**Partial-hand prosthesis with four mechanical fingers**

**Who and why**
- For people who have kept the thumb and palm of the right hand but lost all four fingers at the knuckles, and who want to go back to manual work.
- The buyer is a group of prosthetics clinics. It fits the hands, services them and pays for repairs under warranty, so worn or broken parts should be replaceable in the clinic with hand tools.

**Use**
- Each finger holds 667 N (68 kg) on its fingertip pad in any held position, and 200 N sideways at the tip.
- It holds a grip from straight to at least 65° at the knuckle, in steps of 10° or less.
- The wearer sets and frees each finger without the other hand.
- Life: 250,000 grips.
- Sweat, dust and daily washing with soap and water. The fingertips work a touchscreen.

**Fit**
- Lost knuckles: 23.5 mm apart. The middle one lies 4 mm ahead of the index, the ring 2.5 mm ahead, the little 5 mm behind.
- The palm is 90 mm wide and ends about 4 mm behind the knuckle line. The fingers should bend about that line, so that they meet the thumb.
- Finger length, knuckle to tip: 80 to 100 mm. Width: 20 mm at most.
- Behind the knuckles, add no more than 8 mm over the skin, so that a work glove goes on.
- The thumb stays free. Every palm differs and is supplied as a scan.

**Limits**
- Mass: 300 g at most, complete.
- Skin contact to ISO 10993.

**Business**
- 375 hands a year.
- Cost to make: €2,500 or less per hand.
- Processes and suppliers are open.

## Design

**1. What 667 N means inside a finger**

- The finger is 90 mm long: 41 mm from knuckle to middle joint, 26 mm to the end joint and 23 mm to the tip. The pad's centre is 82.5 mm from the knuckle.
- A nearly straight finger is the worst case, because the lever is longest.
- The socket sees 667 N × 82.5 mm = 55 N m per finger.
- With about 110 g for the socket, 300 g leaves some 48 g per finger.

**2. How to hold a grip**

- *Motor and self-locking gear:* motor, gear and battery would all come out of those 48 g and need sealing against washing.
- *Friction clutch:* even at 15.7 mm radius, the 92 N m of section 3 needs 5.9 kN of friction. At a coefficient of 0.15 that is 39 kN of squeeze.
- *Ratchet:* it carries the load on steel faces and needs no power. The wearer pushes the back of the finger against a table or the thigh to close it. This is the choice.

There are eleven positions 7.5° apart, from 0 to 75°. A button on the first phalanx frees the finger. So does pushing it on to 85°, where it releases itself.

**3. One lock for three joints**

Three locks per finger would mean twelve ratchets and their releases. Instead, two crossed links make the middle and end joints follow the knuckle, to about 93° and 63°.

The price is leverage. In a straight finger each degree at the knuckle turns the middle joint 1.16° and the end joint 0.43°. The pad then works on 82.5 + 1.16 × 41.5 + 0.43 × 15.5 = 137 mm, so the ratchet must hold 92 N m. One tooth further it is about 97 N m.

**4. A knuckle without a pin**

The palm ends 4 mm behind the knuckle line. A pin in a boss of 7 mm radius, with the liner and a wall behind it, would have to stand about 6 mm ahead of that line, and the finger would no longer bend about it.

So the first phalanx slides on a curved track, whose centre is the lost knuckle. The track is 3.2 mm thick and 13.4 mm wide, with an outer radius of 15.7 mm. Rails in the phalanx run in a groove on each side. The grooves' closed ends stop the straight finger, and their open palm ends let it slide off.

**5. Teeth and pawl**

- The button lever is a strut between its pin and the teeth. Its line passes 10.9 mm from the knuckle's centre: 97 N m / 10.9 mm = 8.9 kN.
- Two noses, each 2.8 mm wide, have 0.77 mm of flat per tooth. Two teeth on each nose give 8.6 mm² and 1,030 MPa. One tooth would see twice that.
- Stainless 420 at 50 HRC yields at about 1,350 MPa, so track and lever are made of it.
- Past the last tooth, low stops on the track throw two small props under the lever and hold it up while the finger springs straight. There, other stops knock them out again.

**6. Links, joints and phalanges**

- *Knuckle link:* with the tip link's share, the moment at the middle joint is 667 N × 41.5 mm + 2.0 kN × 1.9 mm = 31.5 N m. On an arm of 5.6 mm that is a pull of 5.6 kN. Its 3.5 × 2.66 mm bar sees 600 MPa. Hard 301 sheet yields at about 1,000 MPa.
- *Middle phalanx:* its ears take that pull. Its stress is estimated at 850 MPa, about where strong titanium alloys yield, so it is of hardened 420.
- *Proximal and distal phalanges:* titanium grade 5. 7075-T6 is about as strong for its weight and quicker to mill, and mass and cost both ask for it. But in a nearly straight finger its estimated margin would be only 1.1 to 1.3, and a part that gives way drops 68 kg. Titanium brings the lower figure to 1.1 × 850 / 500 MPa = 1.9.
- *Middle joint:* it carries 7.9 kN. The proximal tongue has 2 × 1.5 mm of bearing on a 5 mm barrel, 525 MPa. Under a pin titanium bears about 700 × 850 / 500 = 1,190 MPa, where 7075-T6 bears 700.
- *Return:* flat-wire torsion springs round both barrels straighten the finger.

**7. Anchoring the fingers in a thin socket**

- Four M2 screws hold each track to a buried bracket, but they don't carry the moment. A lug under the track bears on shoulders in the bracket: 55 N m / 11.6 mm = 4.7 kN, where one M2 screw yields at about 1.2 kN. On about 11.5 mm² of shoulder that is some 410 MPa, and cast 316 yields at about 205 MPa, so the shoulders must grow.
- Structural epoxy ties the bracket's palm side to both shells. Light filled epoxy fills the rest of the ridge.
- Over the palm lie a 1.4 mm silicone liner and a 2 mm shell, 3.5 mm with the bond gap. At the two shell fasteners liner and shell swell by 2.2 mm and the heads stand 0.9 mm proud: 6.6 mm in all.

**8. Making it at 375 hands a year**

All four fingers share one set of pieces, so each is made at least 1,500 times a year.

- **Track, lever, props, phalanges:** milled. The proximal phalanx is split lengthwise, because no cutter reaches behind its rails. Its halves are reamed as a pair. Then the rails, the bearing bores and all other titanium faces that slide on steel, such as the props' stubs and the joints' flanks, get 3 µm of hard carbon, since bare titanium galls on steel.
- **Links:** laser-cut, then reamed.
- **Barrels, joint screws, pad posts:** turned; the barrels are hardened and ground.
- **Springs:** coiled from stainless wire.
- **Bracket:** investment-cast in stainless 316, then tapped.
- **Shells and liner anchors:** printed in PA12 from the scan, since a mould would serve one wearer.
- **Liner:** silicone, moulded round a last of the hand.
- **Pads:** moulded in a conductive NBR compound. Each pad's metal post sits in an uncoated seat, so that it touches the finger's metal.
- **Bought:** 20 dowel pins, spring pins, M2 screws, M4 binding posts, hook-and-loop tape, resins and RTV silicone.

There are no cables or hoses.

**9. Assembly**

1. Join the proximal halves with a spring pin, epoxy and two M2 titanium screws. Slide in the track.
2. Fit props, prop spring, return spring and knuckle link, then lever spring, lever and pin.
3. Pin the tip link, thread the middle phalanx over it and fit the first barrel and screw. Pin the knuckle link to the ears.
4. Fit the tip spring, distal phalanx, second barrel and screw, link pin, post and pad.
5. Put the bracket into the outer shell through the thumb opening. Lay the resins and press in the inner shell.
6. Fold in the liner with its moulded-in anchors. Fit strap and binding posts, and cover the screw heads with silicone.
7. Screw on the fingers.

**Service:** four screws free a finger. Pads pull off, the joints open with a slotted driver and taps on the pressed barrel and the link pin, and the lever pin has a pull thread. The proximal halves are bonded, so a worn rail costs a whole phalanx. The bracket can't leave its socket.

**10. Check against the brief**

- **667 N on the pad: missed.** The knuckle link holds by the sum above, and the rails and the titanium phalanges have an estimated margin of at least 1.9. But the teeth hold only while both on each nose bear: one alone would see 2,060 MPa and yield at 1,350 MPa. The bracket's shoulders are too small, in a nearly straight finger the roots of the middle phalanx's ears may yield locally, and the structural epoxy has no margin to spare. A part that gives way drops 68 kg, so the ears' roots, the teeth, the shoulders and the area of structural epoxy must grow, by amounts still to be worked out. Then the load must be tested.
- **200 N sideways: to be tested.** The tie screws must keep the proximal halves shut if their epoxy cracks.
- **Holding range and steps:** met, 0 to 75° in steps of 7.5°, where 65° and 10° are asked.
- **Setting and freeing without the other hand: missed with the palm down.** The springs give about 45 N mm at the knuckle near the straight position. The finger's weight takes 31 and the reset up to 16, so they fall 2 N mm short even before friction. With the palm turned sideways the weight drops out and 29 N mm are left for friction, which is to be tested. The springs must be wound tighter, and closing then takes more push; how much tighter, and whether their wire bears it for 250,000 grips, must still be worked out.
- **250,000 grips, sweat, dust, washing, touchscreen, ISO 10993:** to be tested.
- **Bending about the knuckle line, at the given spacing:** met, since each track's centre is its lost knuckle, 23.5 mm from the next across the hand.
- **Length and width:** met, 90 mm within 80 to 100 mm, and 17.2 mm of at most 20 mm. Wider teeth may use the 2.8 mm left.
- **Bulk over the skin:** met over the palm and the back of the hand, 6.6 mm of the allowed 8 mm at the fasteners; missed in the first few millimetres behind the knuckles, where the resin ridge round the bracket is thicker. The bracket has to reach the track there: may the ridge stay if the buyer's work gloves pass over it?
- **Thumb free:** met, through openings in shell and liner, the liner's about 70 × 50 mm.
- **Every palm from its scan: not shown.** The modelled socket follows one set of sections; how a scan sets these and the bracket's line must be worked out.
- **Mass: missed.** A finger comes to an estimated 67 g and the whole to about 376 g. The steel and titanium that bear the rating are the reason; aluminium phalanges would save 31 g and still miss. Further strengthening adds more: how far above 300 g may the buyer's wearers go?
- **Clinic repair with hand tools:** met for pads, joints, lever and whole fingers; missed for the rails and the bracket. For these the clinic keeps whole spare fingers, each of which fits any knuckle, and orders a new socket from the stored scan, at more cost per repair: will the buyer take that, or must rails and bracket be made to come apart?
- **Cost: not costed.** Shared finger pieces, laser-cut links, catalogue pins and mould-free shells serve it; the titanium phalanges cost more and take longer to mill.

The model below doesn't have the larger ear roots, teeth, shoulders and epoxy area or the tighter springs yet. Its release waits for the strengthening, the springs, the way from scan to socket, the buyer's three answers, the costing and then every test above; the spares can follow.

design.py (build123d, millimetres) builds the pieces and their assembly, and ends with product, the parts list, where each made piece names the folder of its shop programs. Its other words: bodies: what moves as one, the first standing still; joins: how the copies of a body hold; joints: a tree, each at 0 in the pose drawn; holds_by: the pair that keeps a setting, or hand, or load; flexible: thin and springy; stops: copies that meet at the end of a range; loops: pins that close a linkage; followers: pushed along until they touch; springs: their two ends; order: each copy with the way it comes from, and how far; show: about six seconds of the product at work; stands: false if it is held, hung or bolted down; mounted: what a wall, door or bench holds; comes_out: pulls right out; prop: only held or worked on; in_place: wound, tied or threaded where it sits; carries: the load of its use; yearly: how many are made in a year; spec: the ratings, loads, sizes and flows of such a product; tools: tool points with their payload; tolerances: datums, sizes and fits that matter, by piece. Part 1 of 2:

FILE: design.py
"""Ratcheting partial-hand prosthesis: four passive metal fingers on a socket for a right hand."""

import math
from bisect import bisect
from functools import cache
from itertools import accumulate

from build123d import *


# ---------------------------------------------------------------- the finger
# Each finger piece lies about its own joint: X toward the tip, Y toward the back of the hand, Z along the joint's axis.
PROXIMAL, MIDDLE = 41, 26  # knuckle to middle joint, middle joint to end joint
PLAY = 0.1  # between faces that slide
STEP, POSITIONS, FULL_FLEXION = 7.5, 11, 85  # the ratchet's pitch, its positions, and the knuckle's whole range

# knuckle track; its angles count from the straight finger, positive toward the back
TRACK_IN, TRACK_OUT, TRACK_HALF = 12.5, 15.7, 6.7
TRACK_ENDS, TRACK_CORNER = (-113, 50), 2
GROOVE_IN, GROOVE_OUT, GROOVE_FLOOR = 13, 14.65, 5.7
RAIL_ENDS = (-27, 25)  # the grooves stop the straight finger, and run out at the palm end, where the phalanx slides on
SCREW_ANGLES, SCREW_SPREAD = (-97, 41), 2.4  # four M2 x 5 screws
SCREW_D, SCREW_LENGTH, SCREW_HEAD, SCREW_RIM, SCREW_HOLE, SCREW_SINK = 2, 5, 3.8, 0.2, 2.2, 4.6
TOOTH_ROW = (0.6, 4.9)  # each row of teeth, from the middle
SLOT_ENDS, SLOT_WAYS = (-85, 22.5), (-78, -5)  # the knuckle link's slot
STOP_ROW, STOP_TOP, STOP_CREST, STOP_RAMP = (TOOTH_ROW[1], 5.5), 16.6, 2, 10  # the low ramps whose faces throw and reset the props
LUG_R, LUG_HALF, LUG_ROOT, KEY_PLAY = 2.6, 4, 1.2, 0.05  # the lug under the teeth, which anchors the link and keys the track in the bracket

# links and their pins
LINK_T, LINK_GAP = 2.66, 1.45  # the gap is half of each slot that a link runs in
KNUCKLE_PIN, KNUCKLE_EYE, KNUCKLE_BAR = 2.5, 3.2, 3.5
TIP_PIN, TIP_EYE, TIP_BAR = 2, 1.7, 2.4
PIN_TIGHT, PIN_PLAY, PIN_LEAD = 0.02, 0.1, 0.2  # the pins' oversize, their play in a bearing, and the chamfer on pins and seats
KNUCKLE_BORE, TIP_BORE = (pin + PIN_TIGHT + PIN_PLAY for pin in (KNUCKLE_PIN, TIP_PIN))  # each pin is tight in its link and turns in the track or phalanx
ANCHOR_R, ANCHOR_ANGLE = 11.6, 17  # knuckle link in the lug
MIDDLE_EAR, MIDDLE_EAR_R, MIDDLE_EAR_HALF, MIDDLE_EAR_ROOT = (7.8, -8.3), 2.5, 5, (11, -3)
DISTAL_EAR, DISTAL_EAR_R, DISTAL_EAR_HALF, DISTAL_EAR_ROOT = (4.4, -6.5), 1.8, 4, (6.4, -2.4)
EAR_ROOT_R = 3
CRANK_R, CRANK_ANGLE, CRANK_PIN, KNOCK_OUT = 5.4, 5, 8, 1  # tip link in the proximal tongue, its pin's length, and the hole through which that is driven out
TIP_LINK_KNEE, KNEE_R = (3.6, 0.6), 10  # keeps the tip link off the return spring

# middle and end joints
CAP_D, CAP_T, CAP_EDGE, CAP_SEAT = 12, 1, 0.4, 6.6
BARREL_D, BARREL_PLAY, BARREL_LEAD = 5, 0.04, 0.3
TONGUE_BORE = BARREL_D + 0.006  # the barrel's bearing in the proximal phalanx, which the hard carbon coat closes to size
BARREL_LENGTH = 2 * CAP_SEAT + BARREL_LEAD  # the lead-in stands outside the cheek, which bears over its whole width; the screw tightens on the barrel's end and leaves the fork free
COLLAR_TIGHT, COLLAR_LENGTH = 0.015, 1.4  # the collar under the barrel's cap is pressed into its cheek, so that it can't turn
BARREL_THREAD, BARREL_CORE, BARREL_TAP, BARREL_DRILL = 3, 2.5, 9, 10.5  # M3
BOLT_LENGTH, BOLT_PILOT, BOLT_NECK, BOLT_SLOT = 8, 2.6, (2.3, 1.3), (8, 1.2, 0.55)  # the plain pilot fills the barrel where it is sheared; relief; driver slot
CHEEK, TONGUE_HALF, TONGUE_EDGE = 6.2, 5, 2.2
PROXIMAL_TONGUE, MIDDLE_TONGUE, FORK_PLAY = 7.15, 5.6, 0.2
FORK_R = PROXIMAL_TONGUE + FORK_PLAY
SHOULDER, CHIN, RELIEF = 0.3, 3, 103  # where the back of each fork begins, the palm side of the distal one, and the slant of the proximal phalanx's end
MIDDLE_END = MIDDLE - 0.4  # leaves room for the round corner at the tongue's root

# button lever; under its back lie the noses and the release props
LEVER_PIVOT, LEVER_TRAVEL, LEVER_UNDER, LEVER_BOSS, BOSS_HALF = (24.5, 3.8), 14, 6.6, 2.4, 2.2
NOSE_R, NOSE_ANGLE, NOSE_TIP, NOSE_ROW, NOSE_RAMP, DRAW_IN = 15.8, 28.5, 0.8, (1.5, 4.3), 2.2, 7  # each nose has two teeth, one pitch apart, and keeps off the round that the cutter leaves at the row's end
NOSE_SLOT, LINK_ROOF = (16.2, 8.7), [(14, 7.3), (22, 2.7), (26, 0.9)]  # between the noses: end and roof of the slot, and the slope over the knuckle link
LEVER_SEAT, LEVER_RUN, LEVER_PIN, PULL_THREAD = 3, 3.2, 12, (2, 3)  # its pin: tight in the phalanx, free in the lever, its length, and the M2 thread by which it is drawn
LEVER_TIGHT, LEVER_SUNK = 0.01, 5.5  # that pin's oversize, more would strain its seats; and how far from the middle its blind seat ends
WINDOW_HALF, BACK_END, LEVER_ARM = 5.6, 20.9, 27.2
BEARING_FACE = [(21.4, 1.8), (21.4, 4.8)]  # the rear of the pin's bearings, which leans forward above this
BUTTON_X, BUTTON_R, BUTTON_RISE, BUTTON_EDGE, BUTTON_GAP = 31, 4.3, 0.7, 0.9, 0.4
RECESS_AHEAD, RECESS_EDGE = 0.5, 1.2  # the button swings forward as it sinks
PROP_PIVOT, PROP_T, PROP_HUB, PROP_ROOT, PROP_TIP, PROP_SWING = (21, -4.8), 2.4, 1.8, 1, 0.6, 27
PROP_TAIL, PROP_LOBE, PROP_HEEL, PROP_CORNER, PROP_ROOM = 5, 7.4, 3, 0.65, 2.35
LOBE_IDLE, HEEL_IDLE, LAND_FACES, CREST_R = 120, 33, 102, 2.5  # the lobe climbs the lever's round belly and lodges under a flat land, just past its dead centre
PROP_RESET, PROP_THROWN = 6, 22.5  # where the track leaves the props, short of both ends of their swing, so that they never stop the finger; the lever's belly pushes them home
PROPPED = 9  # how far they lift the lever; its noses clear the teeth at 6.5 degrees
STUB_D, STUB_HOLE, STUB_END = 1.4, 1.5, 2  # each stub reaches through its prop into the spring

# springs
COIL_D, WIRE_W = 6.15, 1  # flat spring-hard wire, EN 10270-3, wound on edge, which thickens it inside to just under the pitch; stress-relieved after coiling
WINDINGS = {1: (0.35, 16, 0.38), 2: (0.5, 13, 0.541)}  # at the middle and the end joint: the wire's thickness, turns and pitch
COIL_ROOM, COIL_HALF, TIP_POCKET, TIP_POCKET_HALF = 3.7, 3.5, 19.7, 4  # the pocket round each coil; where it begins in the middle phalanx, and its half width there
RETURN_LEGS, RETURN_ANGLE, RETURN_PRELOAD = (6.5, 10), 125, 60  # fixed and moving leg, where the fixed one leaves the coil, and the wind in the straight finger
TIP_LEGS, TIP_ANGLE, TIP_PRELOAD = (4.6, 6.2), 88.5, 62
SPRING_X, SPRING_SEAT, SPRING_D, SPRING_WIRE, SPRING_COILS, SPRING_FREE = 30, 0.9, 3, 0.25, 9, 10  # under the button, and between the props
SPRING_TOP = LEVER_UNDER + 0.5

# fingertip
NAIL_START, NAIL_CROWN, TIP_LEAN = 12.3, 18, 0.1
NAIL = [(NAIL_START, 4.8), (18, 4.15), (24, 4.2)]
PAD_START, PAD_SEAT = 9.7, -1.1
POCKET_START, POCKET_END, POCKET_HALF, POCKET_DEPTH, LIP, LIP_T = 11, 20.6, 4.2, 1.7, 0.5, 0.8
POST_X, POST_FOOT, POST_HEAD, POST_HEAD_T, POST_HIGH, POST_SHANK, POST_SUNK = 15.5, 2.6, 3.4, 1, 3.2, 1.6, 2.4
POST_SEAT, POST_D, POST_LEAD = 2, 2.04, 0.5
HOLLOW_Y, MIDDLE_HOLLOW, DISTAL_HOLLOW = 0.8, (10, 18), (8, 7)  # drilled into the phalanges: diameter and end
LINK_SLOT, EAR_SLOT, TIP_SLOT = (10.3, 1), (14, -4.9), (7.8, -2)  # the slots in their palm sides: end, and roof

# the two M2 screws that clamp the halves of the proximal phalanx from the little finger's side, and the spring pin that sets them, ISO 8752
TIES, TIE_LENGTHS, TIE_BOSS = [(34.2, 2), (17.4, -7.5)], (8, 10), 1.8  # in its back and in its palm wall, and the boss round the latter
TIE_SINK, TIE_PAD = 4.2, 4  # the heads' counterbores, and the pad under the palm one
TIE_REACH, TIE_TAP, TIE_DEPTH, TIE_CORE = 3.2, 3.8, 4.4, 1.6  # how far screw, tap and drill go into the radial half, and the drill's size
ROLL_AT, ROLL_DEPTH = (38.1, 4.7), 3.2
ROLL_D, ROLL_LENGTH, ROLL_WALL, ROLL_TAPER, ROLL_SLOT = 2, 6, 0.4, 0.45, 0.24

# skins: x, palm side, back, half width, and how full the section is on the palm side and on the back
PROXIMAL_SKIN = [(10, -10.6, 10.4, 11, 3.2, 3), (16, -9.5, 9.3, 9.3, 3.4, 2.9), (22, -8.9, 8.3, 8.1, 4.4, 2.7), (28, -8.1, 7.6, 7.35, 3.6, 2.6),
                 (35, -7.5, 7.5, 7.45, 2.9, 2.6), (43, -7.4, 7.7, 7.6, 2.8, 2.6)]  # full round the lever pin, to cover its blind seat
FACET, BASE_ENDS = 8.6, (-30, 31)
FLOOR, NECK_END, WAY_ROOF = [(12, -8.2), (25, -6.8)], 27.3, 0.5  # inside the proximal phalanx
MIDDLE_SKIN = [(-1, -6, 8.4, 7.5, 2.8, 2.6), (4, -5.9, 8, 7.3, 2.7, 2.5), (9, -5.8, 7.1, 6.6, 2.6, 2.4), (14, -5.5, 6.7, 6.4, 2.5, 2.4),
               (20, -5.3, 6.9, 7, 2.6, 2.5), (27, -5.3, 6.9, 7.3, 2.7, 2.6)]
RIDGE = [(3.5, 6, 7.9, 1.2, 2, 2), (6, 5.5, 8.25, 1.7, 2, 2), (8.5, 5, 7.7, 1.6, 2, 2), (11, 5, 6.6, 1, 2, 2)]
DISTAL_SKIN = [(-1, -5.4, 6.8, 7, 2.8, 2.9), (5, -5.1, 6.2, 6.7, 2.6, 2.9), (10, -5, 5.6, 6.2, 2.4, 3.3), (14.5, -5.4, 5.4, 5.9, 2.3, 4.2), (17, -5.3, 5.4, 5.6, 2.3, 4.8),
               (19, -5, 5.4, 5, 2.3, 5), (20.5, -4.4, 5.4, 4.1, 2.3, 5), (21.7, -3.6, 5.4, 2.8, 2.3, 5), (22.3, -3, 5.4, 1.6, 2.3, 5), (22.55, -2.6, 5.4, 0.5, 2.3, 5)]

# ---------------------------------------------------------------- the hand
KNUCKLES = [(-1, -35, 92.5), (-5, -11.5, 94.5), (-3.5, 12, 91), (4, 35.5, 86.5)]  # index to little finger
CLICKS = (6, 5, 5, 6)  # the tooth on which each finger is set
FINGERS = ("index", "middle", "ring", "little")

# socket: centre x and z, tilt, half thickness, thumb side, little-finger side, width of the round edges, share of the knuckles' arch, droop across the hand
SOCKET = [(-0.6, 93, 7, 13.3, -48, 48.5, 9, 1, 0), (12, 94.5, 7, 14.6, -48.5, 48.5, 11, 1, 0), (26, 98.5, 11, 18.5, -47.5, 48, 15, 0.7, 0.01),
          (41, 102, 16, 25, -46.5, 48, 21, 0.35, 0.12), (56, 104.5, 20, 30, -46, 47.5, 26, 0.1, 0.25), (71, 111.5, 26, 30.5, -43, 43.5, 28, 0, 0.28),
          (84, 124.5, 33, 29.5, -40, 36.5, 25, 0, 0.28), (92, 137.5, 35, 28.5, -37.5, 31.5, 24, 0, 0.2), (99, 146, 36, 29, -34.5, 29, 24, 0, 0.1)]
SHELL_T, LINER_T, INNER_T, BOND, INNER_PLAY = 2, 1.4, 1.2, 0.1, 1.1
CAP_REACH, BEDDING_REACH = 51, 73  # how far round the liner's nose the inner shell and the bedding reach

# bracket
SEAT_IN, SEAT_OUT, SEAT_HALF, SEAT_THROAT, SEAT_FOOT, BOSS_D = 9.5, 10.9, 6.3, 8.3, 1.4, 4
SEAT_WINDOW, LUG_PLAY, LINK_PLAY, LINK_DIP = (15, 8.6), 0.3, 0.25, (6.8, -88)  # the window in each seat, the room round the track's lug and round the link, and how deep and how far round the link sinks in
ROD_D, ROD_AT, BAR_W = 1.5, 9.15, 2.4
SEAT_BOND, SEAT_PROUD = 0.2, 0.3  # the epoxy round each seat, and how far its bosses stand out of the shell to bear the track
BEAD_AT, BEAD_RADII = (-5, -10), (8, 4)  # the bead of structural resin round the palm bar: its middle, from the knuckle's axis, and its half length and half depth
SEAT_MIDDLE = sum(SCREW_ANGLES) / 2

RING_COUNT, LINER_NOSE, SHELL_RINGS = 33, 4, 29  # sections along the socket; where the liner begins and where the shell's blank ends
KNUCKLE_FLAT, IMPRINT_HALF, SLIDE_IN = 4.5, FACET + 0.4, 10  # the level part of each knuckle, the seat pressed into it, and the bracket's way in
SHELL_TRIM = ((56, 0, 141.5), (0.68, 0.1, 0.73))  # a point of the shell's rear edge, and the way that it faces
WINDOW_APEX, WINDOW_WAY = (55, 12, 112), (0.12, -0.93, -0.35)  # the thumb openings are cut from this point
LINER_OPENING = [(24, -42, 88), (27, -45, 97), (33, -45, 106), (40, -43, 117), (50, -42, 125), (61, -39, 130), (72, -38, 132), (82, -37, 129), (90, -32, 122), (95, -24, 112),
                 (93, -16, 102), (85, -13, 93), (73, -11, 85), (58, -11, 80), (44, -14, 80), (33, -21, 82), (26, -33, 83)]
SHELL_OPENING = [(19, -44, 85), (21, -47, 94), (32, -45, 112), (44, -43, 125), (57, -36, 138), (78, -26, 150), (104, -16, 135), (105, -7, 110), (92, -9, 95), (81, -6, 84),
                 (68, -4, 78), (50, -5, 76), (32, -13, 79), (22, -31, 80)]
LINER_SCREWS, VENT, VENT_D = [(36, -30, 131), (92, 17, 88)], (80, 12.5, 78), 1  # where they stand on the shell
BINDER_HEAD, BINDER_HEAD_T, BINDER_D, BINDER_THREAD, BINDER_LENGTH, BINDER_SEAT = 9.5, 1.2, 5, 4, 3, 0.3
BINDER_SPARE, BINDER_POCKET = 0.6, BINDER_HEAD + 0.3  # the post is tapped so much deeper than the screw reaches; the pocket for the screw's head
ANCHOR_D, ANCHOR_HUB, ANCHOR_DEPTHS, ANCHOR_HOLES = 21, 12, (0.7, 1.7), (8, 8, 2.4)  # the discs in the liner: flange, hub, the flange's depth, and its holes' count, circle and size
SWELL, SWELL_TOP, SWELL_FADE = 2.2, ANCHOR_HUB / 2, 19  # liner and shell swell outward over each anchor, so that the hand's side stays smooth: height, radius of the top, width of the flank
CUFF_RING, SLIT_W, SLIT_LENGTH, STRAP_W, STRAP_T, STRAP_REACH = 28, 2, 24, 16, 1.5, 20  # the wrist closure

# the foam ball in its grasp
BALL_D, BALL_AT, BALL_SEAM, SEAM_FACES, BALL_AWAY = 80, (8.7, 0.5), 0.5, (0.76, 0.61, -0.22), 90


# ---------------------------------------------------------------- geometry
def polar(r, angle, about=(0, 0)):
    return about[0] + r * math.cos(math.radians(angle)), about[1] + r * math.sin(math.radians(angle))


def heading(a, b):
    return math.degrees(math.atan2(b[1] - a[1], b[0] - a[0]))


def turned(point, angle, about=(0, 0)):
    return polar(math.dist(about, point), heading(about, point) + angle, about)


def corner(a, b, side_a, side_b):
    """The angle at a in a triangle on a and b with those two other sides."""
    base = math.dist(a, b)
    return math.degrees(math.acos((base ** 2 + side_a ** 2 - side_b ** 2) / (2 * base * side_a)))


ANCHOR, CRANK, PIP, DIP = polar(ANCHOR_R, ANCHOR_ANGLE), polar(CRANK_R, CRANK_ANGLE), (PROXIMAL, 0), (MIDDLE, 0)
KNUCKLE_LINK = math.dist(ANCHOR, (PROXIMAL + MIDDLE_EAR[0], MIDDLE_EAR[1]))
TIP_LINK = math.dist(CRANK, (MIDDLE + DISTAL_EAR[0], DISTAL_EAR[1]))


def driven(bend, anchor, joint, ear, link):
    """How far a crossed link bends the next joint when this one is bent."""
    pin = turned(anchor, bend)
    return heading((0, 0), ear) - (heading(joint, pin) % 360 - 360 + corner(joint, pin, math.hypot(*ear), link))


def bends(knuckle):
    middle = driven(knuckle, ANCHOR, PIP, MIDDLE_EAR, KNUCKLE_LINK)
    return knuckle, middle, driven(middle, CRANK, DIP, DISTAL_EAR, TIP_LINK)


NOSE = polar(NOSE_R, NOSE_ANGLE)
STRUT = heading(turned(NOSE, -STEP), LEVER_PIVOT) - DRAW_IN + STEP  # the teeth's faces stand square to this line; each nose's lower tooth is hooked, so that load can't lift the lever
TAIL_IDLE = heading(PROP_PIVOT, (0, 0)) + PROP_SWING / 2
CREST = turned(polar(PROP_LOBE + PROP_TIP + CREST_R, LAND_FACES, PROP_PIVOT), PROPPED, LEVER_PIVOT)  # the centre of the lever's belly
LAND_SLOPE = LAND_FACES + PROPPED - 90
LAND = [start := polar(CREST_R, LAND_SLOPE - 90, CREST), (BACK_END, start[1] + (BACK_END - start[0]) * math.tan(math.radians(LAND_SLOPE)))]
BUTTON_FLOOR = turned((BUTTON_X + BUTTON_R - BUTTON_EDGE, LEVER_UNDER + BUTTON_EDGE), -LEVER_TRAVEL, LEVER_PIVOT)[1] - BUTTON_EDGE
CLEAR = STOP_TOP + 0.2  # what passes over the track's stops keeps outside this radius
PROP_LANE = WINDOW_HALF - PROP_T  # the props' inner faces
COIL_R = (COIL_D + WIRE_W) / 2
TIE_HEADS = [(*tie, length - TIE_REACH) for tie, length in zip(TIES, TIE_LENGTHS)]  # the one in the back lies under the fork's cheek
TIE_SEATS = [(x, y, top - SCREW_RIM) for x, y, top in TIE_HEADS]


def tail_edge(swing, side):
    """The track angle at which a stop's corner meets one side of a prop's tail, in the straight finger."""
    tip = polar(PROP_TAIL, TAIL_IDLE - swing, PROP_PIVOT)
    return heading((0, 0), tip) + side * corner((0, 0), tip, STOP_TOP, PROP_TIP)


def leg_angle(ear, radius):
    """Where a spring's moving leg leaves its coil, to bear on the back of an ear."""
    return heading((0, 0), ear) + math.degrees(math.acos((COIL_R + radius) / math.hypot(*ear)))


RESET_STOP, THROW_STOP = tail_edge(PROP_RESET, 1), tail_edge(PROP_THROWN, -1) - FULL_FLEXION
# the springs of the middle joint (1) and the end joint (2): legs, where each leaves the coil, and preload
COILS = {1: (RETURN_LEGS, (RETURN_ANGLE, leg_angle(MIDDLE_EAR, MIDDLE_EAR_R)), RETURN_PRELOAD), 2: (TIP_LEGS, (TIP_ANGLE, leg_angle(DISTAL_EAR, DISTAL_EAR_R)), TIP_PRELOAD)}


def sector(inner, outer, start, end):
    middle = (start + end) / 2
    arcs = [Edge.make_three_point_arc(*(polar(r, a) for a in (start, middle, end))) for r in (inner, outer)]
    return Face(Wire([*arcs, *(Edge.make_line(polar(inner, a), polar(outer, a)) for a in (start, end))]))


def rail(start, end, play=0):
    """A groove of the track, or the rail that runs in it, with round ends."""
    middle = (GROOVE_IN + GROOVE_OUT) / 2
    with BuildSketch() as plan:
        SlotArc(Edge.make_three_point_arc(*(polar(middle, a) for a in (start, (start + end) / 2, end))), GROOVE_OUT - GROOVE_IN - 2 * play)
    return plan.sketch


def arm(a, radius_a, b, radius_b):
    """Two circles and what lies between them."""
    way, lean = heading(a, b), math.degrees(math.acos((radius_a - radius_b) / math.dist(a, b)))
    p, q, r, s = polar(radius_a, way + lean, a), polar(radius_b, way + lean, b), polar(radius_b, way - lean, b), polar(radius_a, way - lean, a)
    return Face(Wire([Edge.make_line(p, q), Edge.make_three_point_arc(q, polar(radius_b, way, b), r), Edge.make_line(r, s),
                      Edge.make_three_point_arc(s, polar(radius_a, way + 180, a), p)]))


def lanes(row):
    """The sketch planes of two bands, one on each side of the middle, and their width."""
    return (Plane.XY.offset(row[0]), Plane.XY.offset(-row[1])), row[1] - row[0]


def spaced(rows, steps, count):
    """Rows at even steps, on curves that pass through the given ones and never overshoot them."""
    rates = [[(v - u) / h for u, v in zip(a, b)] for a, b, h in zip(rows, rows[1:], steps)]
    slopes = [rates[0], *([2 * p * q / (p + q) if p * q > 0 else 0 for p, q in zip(a, b)] for a, b in zip(rates, rates[1:])), rates[-1]]
    run, out = [0, *accumulate(steps)], []
    for i in range(count):
        k = min(bisect(run, s := run[-1] * i / (count - 1)), len(steps)) - 1
        t, h = (s - run[k]) / steps[k], steps[k]
        out.append([(1 + 2 * t) * (1 - t) ** 2 * a + t * (1 - t) ** 2 * h * p + t * t * (3 - 2 * t) * b + t * t * (t - 1) * h * q
                    for a, b, p, q in zip(rows[k], rows[k + 1], slopes[k], slopes[k + 1])])
    return out


def section(x, low, high, half, palm, back, lean):
    """A phalanx's outline across X, widest on its axis."""
    fine, middle = [], min(max(0, low + 1), high - 1)
    for k in range(401):
        t, (reach, power) = k * math.pi / 400, (high - middle, back) if k < 200 else (low - middle, palm)
        y = middle + reach * abs(math.cos(t)) ** (2 / power) * (k != 200)
        fine.append(Vector(x + lean * y, y, half * math.sin(t) ** (2 / power) if 0 < k < 400 else 0))
    run = [0, *accumulate((b - a).length for a, b in zip(fine, fine[1:]))]
    spots = [(bisect(run, s := run[-1] * k / 12) - 1, s) for k in range(1, 12)]
    points = [fine[0], *(fine[i] + (fine[i + 1] - fine[i]) * ((s - run[i]) / (run[i + 1] - run[i])) for i, s in spots), fine[-1]]
    speed = min(run[-1] / 12, 1.5 * half)
    return Wire([Edge.make_spline([(p.X, p.Y, side * p.Z) for p in points], [(0, 0, side * speed), (0, 0, -side * speed)], parameters=list(range(13)), scale=False) for side in (1, -1)])


def skin(rows, count=12, lean=0):
    steps = [math.hypot(b[0] - a[0], b[3] - a[3]) for a, b in zip(rows, rows[1:])]
    return Solid.make_loft([section(*row, lean) for row in spaced(rows, steps, count)])


def barrel(radius, half, edge, run_out=()):
    """A joint's barrel with rounded edges, run out straight in the given directions."""
    with BuildPart() as part:
        with BuildSketch():
            Circle(radius)
            for way, length in run_out:
                with Locations(polar(length / 2, way)):
                    Rectangle(length, 2 * radius, rotation=way)
        extrude(amount=half, both=True)
        fillet([e for e in part.edges() if abs(abs(e.center().Z) - half) < 1e-6 and math.hypot(e.center().X, e.center().Y) < max([radius + 0.1, *(n - 0.1 for _, n in run_out)])], edge)
    return part.part


def fork_room():
    """The room for the proximal tongue, open toward the wrist and the palm."""
    radius, far = FORK_R, 16
    with BuildPart() as part:
        with BuildSketch() as plan:
            with Locations((radius, radius)):
                Rectangle(radius + far, radius + far, align=Align.MAX)
            fillet(plan.vertices().group_by(Axis.X)[-1].sort_by(Axis.Y)[-1], radius)
        extrude(amount=TONGUE_HALF + PLAY, both=True)
        fillet([e for e in part.edges() if abs(e.center().Z) > TONGUE_HALF and min(e.center().X, e.center().Y) > 0.1 - far], TONGUE_EDGE - PLAY)
    return part.part


def tooth_gap():
    """The room that the lever's nose takes: a face square to the strut, a round root and a ramp."""
    root = polar(NOSE_TIP * math.sqrt(2), STRUT - 135, NOSE)
    with BuildSketch() as gap:
        with Locations(Location(root, STRUT)):
            Rectangle(4, 4, align=Align.MIN)
        fillet(gap.vertices().sort_by_distance((*root, 0))[0], NOSE_TIP)
    return gap.sketch


def radial(angle, radius, z=0):
    """A plane that looks outward from the track's centre."""
    return Plane((*polar(radius, angle), z), x_dir=(0, 0, 1), z_dir=(*polar(1, angle), 0))


def pin_seat(at, d, half):
    """A pin's hole across a pair of ears, with a lead-in on the side from which the pin comes."""
    with BuildPart() as seat:
        with Locations(at):
            Cylinder(d / 2, 2 * half + 1)
        with Locations((*at, half)):
            Cone(d / 2, d / 2 + PIN_LEAD, PIN_LEAD, align=(Align.CENTER, Align.CENTER, Align.MAX))
    return seat.part


# ---------------------------------------------------------------- finger pieces
def track_outline():
    """The track's arc with its lug, from the side."""
    with BuildSketch() as side:
        add(sector(TRACK_IN, TRACK_OUT, *TRACK_ENDS))
        with Locations(ANCHOR):
            Circle(LUG_R)
        fillet([v for v in side.vertices() if abs(math.hypot(v.X, v.Y) - TRACK_IN) < 1e-3 and math.dist(ANCHOR, (v.X, v.Y)) < 2 * LUG_R], LUG_ROOT)
    return side.sketch


def stop_outlines():
    """The reset stop and the throw stop: each has a face toward the props and a ramp behind, on which nothing catches."""
    with BuildSketch() as side:
        for face, back in ((RESET_STOP, 1), (THROW_STOP, -1)):
            Polygon(*[polar(TRACK_OUT - 0.5, face), polar(STOP_TOP, face), polar(STOP_TOP, face + back * STOP_CREST), polar(TRACK_OUT - 0.1, face + back * STOP_RAMP)][::back], align=None)
    return side.sketch


def make_knuckle_track():
    with BuildPart() as track:
        extrude(sector(TRACK_IN, TRACK_OUT, *TRACK_ENDS), TRACK_HALF, both=True)
        fillet([e for e in track.edges().filter_by(GeomType.LINE) if abs(e.center().Z) > 1], TRACK_CORNER)
        extrude(track_outline(), LUG_HALF, both=True)
        planes, width = lanes((GROOVE_FLOOR, TRACK_HALF + 1))
        with BuildSketch(*planes):
            add(rail(TRACK_ENDS[0] - STEP, RAIL_ENDS[1]))
            with Locations(polar(TRACK_IN, ANCHOR_ANGLE)):  # the inner lip is opened where the anchor pin goes in
                Rectangle(2, KNUCKLE_BORE, rotation=ANCHOR_ANGLE)
        extrude(amount=width, mode=Mode.SUBTRACT)
        planes, width = lanes(TOOTH_ROW)
        with BuildSketch(*planes):
            for k in range(POSITIONS + 1):  # the noses stand in two gaps at once
                add(tooth_gap().rotate(Axis.Z, -k * STEP))
        extrude(amount=width, mode=Mode.SUBTRACT)
        planes, width = lanes(STOP_ROW)
        with BuildSketch(*planes):
            add(stop_outlines())
        extrude(amount=width)
        ends, through = [(polar(TRACK_OUT, end), way) for end, way in zip(SLOT_ENDS, SLOT_WAYS)], 9
        for mouth, way in ends:  # each end of the slot is round, as the cutter leaves it
            with BuildSketch(Plane((*mouth, 0), z_dir=(*polar(1, way), 0))):
                Circle(LINK_GAP)
            extrude(amount=through, both=True, mode=Mode.SUBTRACT)
        with BuildSketch():
            Polygon(*(polar(reach * side, way, mouth) for (mouth, way), side in zip(ends, (1, -1)) for reach in (-through, through)), align=None)
        extrude(amount=LINK_GAP, both=True, mode=Mode.SUBTRACT)
        with Locations(ANCHOR):
            Cylinder(KNUCKLE_BORE / 2, 20, mode=Mode.SUBTRACT)
        with Locations(*(radial(a, TRACK_OUT, z) for a in SCREW_ANGLES for z in (-SCREW_SPREAD, SCREW_SPREAD))):
            CounterSinkHole(SCREW_HOLE / 2, SCREW_SINK / 2, 4, 90)
    return track.part


@cache
def proximal_skin():
    return skin(PROXIMAL_SKIN)


def button_round(radius, floor, edge):
    """The round of the button, or of its recess."""
    with BuildPart() as part:
        with BuildSketch(Plane.ZX.offset(floor)):
            with Locations((0, BUTTON_X)):
                Circle(radius)
        extrude(amount=10)
        fillet(part.edges().sort_by(Axis.Y)[0], edge)
    return part.part


@cache
def proximal_half(stock, pad=False):
    full = bends(FULL_FLEXION)[1]
    relief = CHEEK + FORK_PLAY
    touch = polar(relief, -90 - RELIEF, PIP)
    (fixed_leg, _), (fixed, moving), _ = COILS[1]
    leg = polar(COIL_R, fixed, PIP)
    leg_end = polar(fixed_leg + 0.5, fixed + 90, leg)
    coil = polar(COIL_ROOM, moving, PIP)
    (rear, _), (front, _) = FLOOR
    ear, ear_root = (turned((PROXIMAL + x, y), -full, PIP) for x, y in (MIDDLE_EAR, MIDDLE_EAR_ROOT))
    with BuildPart() as half:
        add(proximal_skin())
        if pad:  # under the palm screw's head
            with Locations(TIES[1]):
                Cylinder(TIE_PAD / 2, TIE_SEATS[1][2], align=(Align.CENTER, Align.CENTER, Align.MIN))
        with BuildSketch():  # the outline from the side
            Polygon((0, 0), polar(30, BASE_ENDS[0]), (PROXIMAL + 0.1, -15), (PROXIMAL + 0.1, 15), polar(30, BASE_ENDS[1]), align=None)
            Circle(GROOVE_IN + PLAY + 0.02, mode=Mode.SUBTRACT)
            Polygon(touch, polar(20, -RELIEF, touch), (50, -20), (50, touch[1]), align=None, mode=Mode.SUBTRACT)
        extrude(amount=FACET, mode=Mode.INTERSECT)
        with BuildSketch(Plane.XY.offset(TONGUE_HALF)):  # room for the fork's cheek
            with Locations(PIP):
                Circle(relief)
        extrude(amount=5, mode=Mode.SUBTRACT)
        add(Pos(*PIP) * (barrel(PROXIMAL_TONGUE, TONGUE_HALF, TONGUE_EDGE, [(270 - RELIEF, 9)]) & Solid.make_box(40, 40, 10, Plane((-20, -20, 0)))))
        with Locations((38, 13.7, 0)):  # the scoop in front of the button
            Sphere(7, rotation=(0, 90, 0), mode=Mode.SUBTRACT)
        with BuildSketch():  # the track's outer lip runs between the rail and the bearing face
            Circle(TRACK_OUT + PLAY)
            add(rail(*RAIL_ENDS, PLAY), mode=Mode.SUBTRACT)
        extrude(amount=TRACK_HALF + PLAY, mode=Mode.SUBTRACT)
        with BuildSketch():
            Circle(TRACK_OUT)
        extrude(amount=GROOVE_FLOOR + PLAY, mode=Mode.SUBTRACT)
        with BuildSketch():  # the hollow base, open to the back for the lever
            Circle(CLEAR)
            Polygon(*FLOOR[:1], (PROP_PIVOT[0], PROP_PIVOT[1] - PROP_ROOM), polar(PROP_ROOM, 45, PROP_PIVOT), *BEARING_FACE, polar(8, 90 - LEVER_TRAVEL, BEARING_FACE[1]), (rear, 12), align=None)
            for swing in (0, PROP_SWING):  # the notch whose two faces stop the prop's heel
                add(arm(PROP_PIVOT, PROP_ROOM, polar(PROP_HEEL + 0.2, HEEL_IDLE - swing, PROP_PIVOT), PROP_TIP - 0.1))
            Polygon(PROP_PIVOT, *(polar(PROP_HEEL + 1.4, HEEL_IDLE - s, PROP_PIVOT) for s in (PROP_SWING, 0)), align=None)
            with Locations(TIES[1]):
                Circle(TIE_BOSS, mode=Mode.SUBTRACT)
        extrude(amount=WINDOW_HALF, mode=Mode.SUBTRACT)
        with BuildSketch():  # the lever's boss, between the two bearings of its pin
            Polygon((CLEAR, WAY_ROOF), (NECK_END, WAY_ROOF), (NECK_END, BUTTON_FLOOR), (BUTTON_X, BUTTON_FLOOR), (BUTTON_X, 12), (CLEAR, 12), align=None)
            Circle(CLEAR + 0.5)  # room for the shank of the cutter that forms the rail
        extrude(amount=BOSS_HALF + PLAY, mode=Mode.SUBTRACT)
        with BuildSketch():  # its neck, over them
            top = polar(LEVER_UNDER - LEVER_PIVOT[1] - PLAY, 90 - LEVER_TRAVEL, LEVER_PIVOT)
            Polygon((CLEAR, top[1]), top, polar(6, -LEVER_TRAVEL, top), (BUTTON_X, 12), (CLEAR, 12), align=None)
        extrude(amount=COIL_HALF, mode=Mode.SUBTRACT)
        add(Pos(RECESS_AHEAD, 0) * button_round(BUTTON_R + BUTTON_GAP, BUTTON_FLOOR, RECESS_EDGE), mode=Mode.SUBTRACT)
        with BuildSketch():  # the lever spring's seat
            with Locations((SPRING_X, SPRING_SEAT)):
                Rectangle(SPRING_D + 1.6, 4, align=(Align.CENTER, Align.MIN))
        extrude(amount=SPRING_D / 2 + 0.15, mode=Mode.SUBTRACT)
        with BuildSketch():  # the way of the knuckle link and the return spring
            Polygon((CLEAR, WAY_ROOF), (PROP_PIVOT[0], PROP_PIVOT[1] - PROP_ROOM), FLOOR[1], (front, -12), polar(14, moving - 90, coil), coil, leg, leg_end, (NECK_END, WAY_ROOF), align=None)
            with Locations(PIP):
                Circle(COIL_ROOM)
        extrude(amount=COIL_HALF, mode=Mode.SUBTRACT)
        with BuildSketch():  # the middle phalanx's ears land here at full flexion
            add(arm(ear, MIDDLE_EAR_R, ear_root, EAR_ROOT_R + 0.4))
        extrude(amount=MIDDLE_EAR_HALF + FORK_PLAY, mode=Mode.SUBTRACT)
        with BuildSketch():  # the slot for the tip link
            Polygon(PIP, (PROXIMAL, -9), (PROXIMAL + 9, -9), polar(12, 60, PIP), align=None)
        extrude(amount=LINK_GAP, mode=Mode.SUBTRACT)
        with Locations(ROLL_AT):
            Cylinder(ROLL_D / 2, 2 * ROLL_DEPTH, mode=Mode.SUBTRACT)
        with Locations((*PROP_PIVOT, STUB_END)):
            Cylinder(STUB_D / 2, WINDOW_HALF - STUB_END, align=(Align.CENTER, Align.CENTER, Align.MIN))
        with Locations(PIP):
            Cylinder((TONGUE_BORE - stock) / 2, 20, mode=Mode.SUBTRACT)
    return half.part


PHALANX_PINS = [(LEVER_PIVOT, LEVER_SEAT, LEVER_SUNK), ((PROXIMAL + CRANK[0], CRANK[1]), TIP_BORE, CRANK_PIN / 2)]  # place, seat and its depth in the radial half


def make_proximal_ulnar(stock=0):
    # stock, here and in the middle phalanx: how much smaller the bores for the barrels and the lever pin are before they are reamed in line or ground
    with BuildPart() as half:
        add(proximal_half(stock, pad=True))
        for (place, seat, _), left in zip(PHALANX_PINS, (stock, 0)):
            with Locations(place):
                Cylinder((seat - left) / 2, 20, mode=Mode.SUBTRACT)
        with Locations(*TIE_SEATS):
            Cylinder(TIE_SINK / 2, FACET, align=(Align.CENTER, Align.CENTER, Align.MIN), mode=Mode.SUBTRACT)
            CounterSinkHole(SCREW_HOLE / 2, SCREW_HEAD / 2, FACET, 90)
    return half.part


def make_proximal_radial(stock=0):
    with BuildPart() as half:
        add(mirror(proximal_half(stock), Plane.XY, mode=Mode.PRIVATE))
        for (place, seat, deep), left, mouth in zip(PHALANX_PINS, (stock, 0), (BOSS_HALF + PLAY, LINK_GAP)):  # each pin stops on the floor of its seat
            with Locations(place):
                Cylinder((seat - left) / 2, 2 * deep, mode=Mode.SUBTRACT)
            with Locations((*place, -mouth)):
                Cone(seat / 2, seat / 2 + PIN_LEAD, PIN_LEAD, align=(Align.CENTER, Align.CENTER, Align.MAX), mode=Mode.SUBTRACT)
        with Locations(PHALANX_PINS[1][0]):
            Cylinder(KNOCK_OUT / 2, 20, mode=Mode.SUBTRACT)
        with Locations(*TIES):
            Hole(SCREW_D / 2, TIE_TAP)
            Hole(TIE_CORE / 2, TIE_DEPTH)
    return half.part


def hollow(d, end):
    """A hole drilled along a phalanx from its fork."""
    with BuildPart() as hole:
        with BuildSketch():
            Polygon((0, HOLLOW_Y), (end + 0.3 * d, HOLLOW_Y), (end, HOLLOW_Y + d / 2), (0, HOLLOW_Y + d / 2), align=None)
        revolve(axis=Axis((0, HOLLOW_Y, 0), (1, 0, 0)))
    return hole.part


def fork_mouth():
    """What is cleared between the cheeks, behind the joint's axis."""
    with BuildPart() as mouth:
        with BuildSketch():
            Polygon((-10, -12), (CHIN, -12), (CHIN, 0), (SHOULDER, 1), (SHOULDER, 12), (-10, 12), align=None)
        extrude(amount=TONGUE_HALF + PLAY, both=True)
    return mouth.part

def make_middle_phalanx(stock=0):
    with BuildPart() as phalanx:
        add(skin(MIDDLE_SKIN))
        with BuildSketch():  # the outline from the side, bevelled under the end joint
            Polygon((SHOULDER, 12), (SHOULDER, -12), (17.5, -12), (17.5, -6.4), (MIDDLE_END, -1.35), (MIDDLE_END, 12), align=None)
        extrude(amount=10, both=True, mode=Mode.INTERSECT)
        add(skin(RIDGE, 6))
        Cylinder(CHEEK, 2 * CAP_SEAT)
        planes, width = lanes((CAP_SEAT, 10))
        with BuildSketch(*planes):  # the caps' seats
            Circle(CHEEK)
        extrude(amount=width, mode=Mode.SUBTRACT)
        planes, width = lanes((TONGUE_HALF, 10))
        with BuildSketch(*planes):  # room for the distal cheeks
            with Locations(DIP):
                Circle(CHEEK + FORK_PLAY)
        extrude(amount=width, mode=Mode.SUBTRACT)
        add(Pos(*DIP) * barrel(MIDDLE_TONGUE, TONGUE_HALF, TONGUE_EDGE))
        add(fork_room(), mode=Mode.SUBTRACT)
        add(fork_mouth(), mode=Mode.SUBTRACT)
        extrude(arm(MIDDLE_EAR, MIDDLE_EAR_R, MIDDLE_EAR_ROOT, EAR_ROOT_R), MIDDLE_EAR_HALF, both=True)
        add(hollow(*MIDDLE_HOLLOW), mode=Mode.SUBTRACT)
        for (end, roof), way in ((LINK_SLOT, 1), (EAR_SLOT, -1)):
            with BuildSketch(Plane.XZ.offset(-roof)):
                with Locations((end + way * 6, 0)):
                    SlotOverall(12, 2 * LINK_GAP)
            extrude(amount=12, mode=Mode.SUBTRACT)
        with BuildSketch(Plane.XZ.offset(-COIL_ROOM)):  # the tip spring's pocket
            with Locations((TIP_POCKET + 10, 0)):
                RectangleRounded(20, 2 * TIP_POCKET_HALF, 1.2)
        extrude(amount=12, mode=Mode.SUBTRACT)
        with Locations((0, 0), DIP):
            Cylinder((BARREL_D - stock) / 2, 20, mode=Mode.SUBTRACT)
        add(pin_seat(MIDDLE_EAR, KNUCKLE_BORE, MIDDLE_EAR_HALF), mode=Mode.SUBTRACT)
    return phalanx.part


@cache
def distal_skin():
    return skin(DISTAL_SKIN, 20, TIP_LEAN)


def pad_pocket(grow):
    """The outline of the pad's pocket, seen from the palm."""
    with BuildSketch() as plan:
        with Locations(((POCKET_START + POCKET_END) / 2, 0)):
            Rectangle(POCKET_END - POCKET_START + 2 * grow, 2 * (POCKET_HALF + grow))
        fillet(plan.vertices().group_by(Axis.X)[-1], POCKET_HALF - 0.2 + grow)
        fillet(plan.vertices().group_by(Axis.X)[0], 2.7 + grow)
    return plan.sketch


def make_distal_phalanx():
    with BuildPart() as phalanx:
        add(distal_skin())
        with BuildSketch():  # the outline from the side, stepped for the pad
            Polygon((SHOULDER, 12), (SHOULDER, -12), (PAD_START, -12), (PAD_START, PAD_SEAT), (30, PAD_SEAT), (30, 12), align=None)
        extrude(amount=10, both=True, mode=Mode.INTERSECT)
        with BuildSketch():  # the nail
            with BuildLine():
                ThreePointArc(*NAIL)
                Polyline(NAIL[2], (NAIL[2][0], 9), (NAIL_START, 9), NAIL[0])
            make_face()
        revolve(axis=Axis((0, NAIL[1][1] - NAIL_CROWN, 0), (1, 0, 0)), mode=Mode.SUBTRACT)
        Cylinder(CHEEK, 2 * CAP_SEAT)
        add(fork_mouth(), mode=Mode.SUBTRACT)
        extrude(arm(DISTAL_EAR, DISTAL_EAR_R, DISTAL_EAR_ROOT, EAR_ROOT_R), DISTAL_EAR_HALF, both=True)
        planes, width = lanes((CAP_SEAT, 10))
        with BuildSketch(*planes):  # the caps' seats
            Circle(CHEEK)
        extrude(amount=width, mode=Mode.SUBTRACT)
        add(barrel(MIDDLE_TONGUE + FORK_PLAY, TONGUE_HALF + PLAY, TONGUE_EDGE - PLAY, [(180, 16)]), mode=Mode.SUBTRACT)
        add(hollow(*DISTAL_HOLLOW), mode=Mode.SUBTRACT)
        with BuildSketch(Plane.XZ.offset(-TIP_SLOT[1])):
            SlotOverall(2 * TIP_SLOT[0], 2 * LINK_GAP)
        extrude(amount=8, mode=Mode.SUBTRACT)
        extrude(Plane.XZ.offset(-PAD_SEAT) * pad_pocket(0), -POCKET_DEPTH, mode=Mode.SUBTRACT)
        extrude(Plane.XZ.offset(-PAD_SEAT - LIP_T) * pad_pocket(LIP), LIP_T - POCKET_DEPTH, mode=Mode.SUBTRACT)
        with Locations(Plane.XZ.offset(-PAD_SEAT - POCKET_DEPTH) * Pos(POST_X, 0)):
            Cylinder(POST_SEAT / 2, 2 * POST_SUNK, mode=Mode.SUBTRACT)
        Cylinder(BARREL_D / 2, 20, mode=Mode.SUBTRACT)
        add(pin_seat(DISTAL_EAR, TIP_BORE, DISTAL_EAR_HALF), mode=Mode.SUBTRACT)
    return phalanx.part


def post_socket():
    with BuildPart() as socket:
        with Locations(Plane.XZ.offset(-PAD_SEAT - POCKET_DEPTH) * Pos(POST_X, 0)):
            Cylinder(POST_FOOT / 2, POST_HIGH + 0.1, align=(Align.CENTER, Align.CENTER, Align.MIN))
            with Locations((0, 0, POST_HIGH - POST_HEAD_T)):
                Cylinder(POST_HEAD / 2, POST_HEAD_T + 0.1, align=(Align.CENTER, Align.CENTER, Align.MIN))
    return socket.part


def make_fingertip_pad():
    with BuildPart() as pad:
        add(distal_skin())
        with Locations((PAD_START + 0.05, PAD_SEAT, 0)):
            Box(20, 10, 20, align=(Align.MIN, Align.MAX, Align.CENTER), mode=Mode.INTERSECT)
        extrude(Plane.XZ.offset(-PAD_SEAT) * pad_pocket(-0.05), -POCKET_DEPTH)
        extrude(Plane.XZ.offset(-PAD_SEAT - LIP_T - 0.05) * pad_pocket(LIP - 0.1), LIP_T + 0.05 - POCKET_DEPTH)  # the bead that is tucked under the lip
        add(post_socket(), mode=Mode.SUBTRACT)
    return pad.part


def make_pad_post():
    # a pressed-in piece, so that the lip can be cut all round
    shank, foot, head = POST_D / 2, POST_FOOT / 2, POST_HEAD / 2
    with BuildPart() as post:
        with BuildSketch(Plane.XZ):
            Polygon((0, -POST_SHANK), (shank - 0.15, -POST_SHANK), (shank, 0.3 - POST_SHANK), (shank, 0), (foot, 0), (foot, POST_HIGH - POST_HEAD_T),
                    (head, POST_HIGH - POST_HEAD_T), (head, POST_HIGH - POST_LEAD), (head - POST_LEAD, POST_HIGH), (0, POST_HIGH), align=None)
        revolve(axis=Axis.Z)
    return post.part


def make_button_lever():
    gap = 0.03
    root = polar((NOSE_TIP - gap) * math.sqrt(2), STRUT - 135, NOSE)
    lower, slant = turned(root, -STEP), STRUT - STEP
    notch = polar(math.dist(root, lower) * math.cos(math.radians(heading(root, lower) - slant)) / math.cos(math.radians(STEP)), STRUT, root)
    ramp_end, face_top = polar(NOSE_RAMP, slant, lower), polar(6, STRUT + 90, root)
    land, land_end = LAND
    belly = heading(CREST, ramp_end) + math.degrees(math.acos(CREST_R / math.dist(CREST, ramp_end)))
    with BuildPart() as button:
        add(Pos(0, BUTTON_RISE) * proximal_skin())
        add(button_round(BUTTON_R, LEVER_UNDER, BUTTON_EDGE), mode=Mode.INTERSECT)
    with BuildPart() as lever:
        with BuildSketch(Plane.ZX.offset(LEVER_UNDER)):  # the back and the neck, flush with the phalanx
            Rectangle(2 * (WINDOW_HALF - PLAY), BACK_END, align=(Align.CENTER, Align.MIN))
            Rectangle(2 * (COIL_HALF - PLAY), BUTTON_X, align=(Align.CENTER, Align.MIN))
        extrude(amount=6)
        Cylinder(CLEAR + BUTTON_GAP, 20, mode=Mode.SUBTRACT)
        with BuildSketch() as side:  # the nose with its two teeth, and the belly and land that the props lift
            with BuildLine():
                Polyline(land, land_end, (BACK_END, 13), (face_top[0], 13), face_top, root, notch, lower, ramp_end, polar(CREST_R, belly, CREST))
                ThreePointArc(polar(CREST_R, belly, CREST), polar(CREST_R, 250, CREST), land)
            make_face()
            fillet([side.vertices().sort_by_distance((*tip, 0))[0] for tip in (root, lower)], NOSE_TIP - gap)
        extrude(amount=NOSE_ROW[1], both=True)
        with BuildSketch():  # the boss, and the arm to the button
            Polygon(land, polar(LEVER_BOSS, -100, LEVER_PIVOT), polar(LEVER_BOSS, -20, LEVER_PIVOT), (LEVER_ARM, LEVER_UNDER), (land[0], LEVER_UNDER), align=None)
            with Locations(LEVER_PIVOT):
                Circle(LEVER_BOSS)
        extrude(amount=BOSS_HALF, both=True)
        add(proximal_skin(), mode=Mode.INTERSECT)
        add(button.part)
        with BuildSketch(Plane.XZ.offset(-NOSE_SLOT[1])):  # the knuckle link rises between the two noses
            with Locations((NOSE_SLOT[0] - 4, 0)):
                SlotOverall(8, 2 * NOSE_ROW[0])
        extrude(amount=8, mode=Mode.SUBTRACT)
        with BuildSketch():
            Polygon(*LINK_ROOF[::-1], (LINK_ROOF[0][0], LINK_ROOF[-1][1]), align=None)
        extrude(amount=NOSE_ROW[0], both=True, mode=Mode.SUBTRACT)
        with Locations(Plane.XZ.offset(-SPRING_TOP) * Pos(SPRING_X, 0)):
            Cylinder(SPRING_D / 2 + 0.2, 2, align=(Align.CENTER, Align.CENTER, Align.MIN), mode=Mode.SUBTRACT)
        add(pin_seat(LEVER_PIVOT, LEVER_RUN, BOSS_HALF), mode=Mode.SUBTRACT)
    return lever.part


def prop_outline():
    with BuildSketch() as plan:  # drawn large and taken in again, which rounds the corners between the arms
        for reach, angle in ((PROP_TAIL, TAIL_IDLE), (PROP_LOBE, LOBE_IDLE), (PROP_HEEL, HEEL_IDLE)):
            add(arm((0, 0), PROP_ROOT + PROP_CORNER, polar(reach, angle), PROP_TIP + PROP_CORNER))
        Circle(PROP_HUB + PROP_CORNER)
        offset(amount=-PROP_CORNER)
    return plan.sketch


def make_release_prop():
    # a rocker: the track's stops throw its tail, its lobe holds the lever up, its heel limits the swing
    with BuildPart() as prop:
        extrude(prop_outline(), PROP_T)
        Cylinder(STUB_HOLE / 2, 10, mode=Mode.SUBTRACT)
    return prop.part


def link_outline(length, eye, bar, knee=None):
    with BuildSketch() as plan:
        if knee:
            with BuildLine(mode=Mode.PRIVATE) as spine:
                FilletPolyline((0, 0), knee, (length, 0), radius=KNEE_R)
            SlotArc(spine.wire(), bar)
        else:
            SlotCenterPoint((length / 2, 0), (length, 0), bar)
        with Locations((0, 0), (length, 0)):
            Circle(eye)
        fillet([v for v in plan.vertices() if 0 < v.X < length and abs(min(v.distance_to(end) for end in ((0, 0), (length, 0))) - eye) < 1e-3 and abs(v.Y) > 0.1], 1.5)
    return plan.sketch


# each link's outline, and the bore of its two eyes
LINKS = {"knuckle": ((KNUCKLE_LINK, KNUCKLE_EYE, KNUCKLE_BAR), KNUCKLE_PIN), "tip": ((TIP_LINK, TIP_EYE, TIP_BAR, TIP_LINK_KNEE), TIP_PIN)}


def link(outline, bore):
    with BuildPart() as bar:
        extrude(link_outline(*outline), LINK_T / 2, both=True)
        for x in (0, outline[0]):
            add(pin_seat((x, 0), bore, LINK_T / 2), mode=Mode.SUBTRACT)
    return bar.part


def make_knuckle_link():
    return link(*LINKS["knuckle"])


def make_tip_link():
    return link(*LINKS["tip"])


def cap_profile():
    return [(CAP_D / 2, 0), (CAP_D / 2, CAP_T - CAP_EDGE), (CAP_D / 2 - CAP_EDGE, CAP_T), (0, CAP_T)]


def barrel_profile():
    """The barrel's outside, from its open end to its cap."""
    radius, collar = (BARREL_D - BARREL_PLAY) / 2, (BARREL_D + COLLAR_TIGHT) / 2
    return [(radius - BARREL_LEAD, -BARREL_LENGTH), (radius, BARREL_LEAD - BARREL_LENGTH), (radius, -COLLAR_LENGTH), (collar, 0.2 - COLLAR_LENGTH), (collar, 0)]


def make_joint_barrel():
    length = BARREL_LENGTH
    with BuildPart() as barrel_nut:
        with BuildSketch(Plane.XZ):
            Polygon(*cap_profile(), (0, BARREL_DRILL - length + 0.3 * BARREL_CORE), (BARREL_CORE / 2, BARREL_DRILL - length), (BARREL_CORE / 2, BARREL_TAP - length), (BARREL_THREAD / 2, BARREL_TAP - length),
                    (BARREL_THREAD / 2, -length), *barrel_profile(), align=None)
        revolve(axis=Axis.Z)
    return barrel_nut.part


def make_joint_screw(slotted=True):
    radius, pilot, neck, relief = BARREL_THREAD / 2, (BARREL_THREAD - BARREL_PLAY) / 2, BOLT_NECK[0] / 2, BOLT_PILOT + BOLT_NECK[1]
    with BuildPart() as screw:
        with BuildSketch(Plane.XZ):
            Polygon(*cap_profile(), (0, -BOLT_LENGTH), (radius - 0.35, -BOLT_LENGTH), (radius, 0.35 - BOLT_LENGTH), (radius, -relief), (neck, -relief), (neck, -BOLT_PILOT), (pilot, -BOLT_PILOT), (pilot, 0), align=None)
        revolve(axis=Axis.Z)
        if slotted:  # on the little finger's side
            with BuildSketch(Plane.XY.offset(CAP_T)):
                SlotOverall(*BOLT_SLOT[:2])
            extrude(amount=-BOLT_SLOT[2], mode=Mode.SUBTRACT)
    return screw.part


def coil_angle(joint, click):
    """How far a joint's spring is wound from leg to leg in a finger that is set on this tooth."""
    fixed, moving = COILS[joint][1]
    return 360 * WINDINGS[joint][1] + fixed - moving + bends(click * STEP)[joint]


def spring_tips(joint, click):
    """The tips of its fixed and its moving leg."""
    legs, (first, _), _ = COILS[joint]
    wound = coil_angle(joint, click)
    half, last = WINDINGS[joint][2] * wound / 720, first - wound
    return (*polar(legs[0], first + 90, polar(COIL_D / 2, first)), half), (*polar(legs[1], last - 90, polar(COIL_D / 2, last)), -half)


def torsion_spring(joint, click):
    tips, first, thick = spring_tips(joint, click), COILS[joint][1][0], WINDINGS[joint][0]
    with BuildPart() as spring:
        with BuildSketch(Plane.XZ):
            with Locations((COIL_D / 2, 0)):
                Rectangle(WIRE_W + 0.04, tips[0][2] - tips[1][2] + thick + 0.04)
        revolve(axis=Axis.Z)
        for tip, angle in zip(tips, (first, first - coil_angle(joint, click))):
            leg = Vector(*polar(COIL_D / 2, angle), tip[2]) - Vector(tip)
            with BuildSketch(Plane(tip, x_dir=(0, 0, 1), z_dir=leg)):
                Rectangle(thick, WIRE_W)
            extrude(amount=leg.length)
    return spring.part


def make_return_spring():
    return torsion_spring(1, min(CLICKS))


def make_wound_return_spring():
    return torsion_spring(1, max(CLICKS))


def make_tip_spring():
    return torsion_spring(2, min(CLICKS))


def make_wound_tip_spring():
    return torsion_spring(2, max(CLICKS))


def coil_spring(length):
    with BuildPart() as spring:
        with BuildSketch():
            Circle(SPRING_D / 2)
            Circle(SPRING_D / 2 - SPRING_WIRE, mode=Mode.SUBTRACT)
        extrude(amount=length)
    return spring.part


def make_lever_spring():
    return coil_spring(SPRING_TOP - SPRING_SEAT)


def make_prop_spring():
    # It presses the props against the walls, so that they stay where the track leaves them, and is solid before either can leave its stub.
    return coil_spring(2 * PROP_LANE)


def make_pin(seat, length, tight=PIN_TIGHT):
    # an oversize dowel of the ISO 8734 form, tight in a reamed or ground hole
    with BuildPart() as pin:
        Cylinder((seat + tight) / 2, length)
        chamfer(pin.edges().filter_by(GeomType.CIRCLE), PIN_LEAD)
    return pin.part


def make_lever_pin():
    # likewise, with a pull thread in the end that looks toward the little finger
    with BuildPart() as pin:
        add(make_pin(LEVER_SEAT, LEVER_PIN, LEVER_TIGHT))
        with Locations((0, 0, LEVER_PIN / 2)):
            Hole(PULL_THREAD[0] / 2, PULL_THREAD[1])
    return pin.part


def make_spring_pin():
    # ISO 8752, drawn pressed into its hole
    with BuildPart() as pin:
        Cylinder(ROLL_D / 2, ROLL_LENGTH)
        chamfer(pin.edges().filter_by(GeomType.CIRCLE), ROLL_TAPER, ROLL_WALL / 2)
        Cylinder(ROLL_D / 2 - ROLL_WALL, ROLL_LENGTH, mode=Mode.SUBTRACT)
        with Locations((0, -ROLL_D / 2)):
            Box(ROLL_SLOT, ROLL_D, ROLL_LENGTH, mode=Mode.SUBTRACT)
    return pin.part


def make_screw(length):
    # ISO 14581 M2, hexalobular T6
    cone = (SCREW_HEAD - SCREW_D) / 2
    with BuildPart() as screw:
        with BuildSketch(Plane.XZ):
            Polygon((0, 0), (SCREW_HEAD / 2, 0), (SCREW_HEAD / 2, -SCREW_RIM), (SCREW_D / 2, -SCREW_RIM - cone), (SCREW_D / 2, 0.2 - length), (SCREW_D / 2 - 0.2, -length), (0, -length), align=None)
        revolve(axis=Axis.Z)
        with BuildSketch():
            Circle(0.875)
            with PolarLocations(0.98, 6):
                Circle(0.35, mode=Mode.SUBTRACT)
        extrude(amount=-0.7, mode=Mode.SUBTRACT)
    return screw.part


# ---------------------------------------------------------------- the socket
def knuckle_frame(finger):
    return Location(Plane(KNUCKLES[finger], x_dir=(-1, 0, 0), z_dir=(0, 1, 0)))


def arch(y):
    """How far the row of knuckles stands from the index knuckle at this place across the hand."""
    shift = Vector()
    for a, b in zip(KNUCKLES, KNUCKLES[1:]):
        t = min(max((y - a[1] - KNUCKLE_FLAT) / (b[1] - a[1] - 2 * KNUCKLE_FLAT), 0), 1)
        shift += Vector(b[0] - a[0], 0, b[2] - a[2]) * (t * t * (3 - 2 * t))
    return shift


@cache
def socket_rows():
    return spaced(SOCKET, [math.dist(a[:2], b[:2]) for a, b in zip(SOCKET, SOCKET[1:])], RING_COUNT)


def inset(row, depth, ahead=0):
    """A row taken in by depth all round, and moved toward the knuckles."""
    x, z, tilt, half, y0, y1, edge, *rest = row
    return [*polar(-ahead, tilt, (x, z)), tilt, half - depth, y0 + depth, y1 - depth, edge - depth, *rest]


def nose(row, angles=(7, 24, 41, 57, 74)):
    """Rows that round the socket off in front of this one."""
    x, z, tilt, half, y0, y1, edge, *rest = row
    return [[*polar(-half * math.cos(a), tilt, (x, z)), tilt, half * math.sin(a), y0 + edge * (1 - math.sin(a)), y1 - edge * (1 - math.sin(a)), edge * math.sin(a), *rest]
            for a in map(math.radians, angles)]


def spot(row, y, height):
    x, z, tilt, *_, share, droop = row
    across = polar(height - droop * y, tilt + 90, (x, z))
    return Vector(across[0], y, across[1]) + arch(y) * share


def swollen(point, swells):
    """A point of the socket's wall, lifted by the swells that stand on these planes."""
    for swell in swells:
        fade = min(max(((point - swell.origin).length - SWELL_TOP) / SWELL_FADE, 0), 1)
        point = point + swell.z_dir * (SWELL * math.cos(fade * math.pi / 2) ** 2)
    return point


def ring(row, swells):
    """The socket's section: back, little-finger edge, palm and thumb edge."""
    def curve(points, *ways):
        slopes = [(swollen(p + way / 100, swells) - swollen(p, swells)) * 100 for p, way in zip((points[0], points[-1]), ways)]
        return Edge.make_spline([swollen(p, swells) for p in points], slopes, parameters=list(range(len(points))), scale=False)

    half, y0, y1, edge = row[3:7]
    flat = [y0 + edge + (y1 - y0 - 2 * edge) * k / 20 for k in range(21)]
    turn = [k * math.pi / 8 for k in range(9)]
    across = spot(row, y0, 0) - spot(row, y0 - 1, 0)
    edges = []
    for side, end in ((1, y1 - edge), (-1, y0 + edge)):
        way = across * side
        edges.append(curve([spot(row, y, side * half) for y in flat[::side]], *[way * (flat[1] - flat[0])] * 2))
        edges.append(curve([spot(row, end + side * edge * math.sin(t), side * half * math.cos(t)) for t in turn], way * (edge * turn[1]), way * (-edge * turn[1])))
    return edges
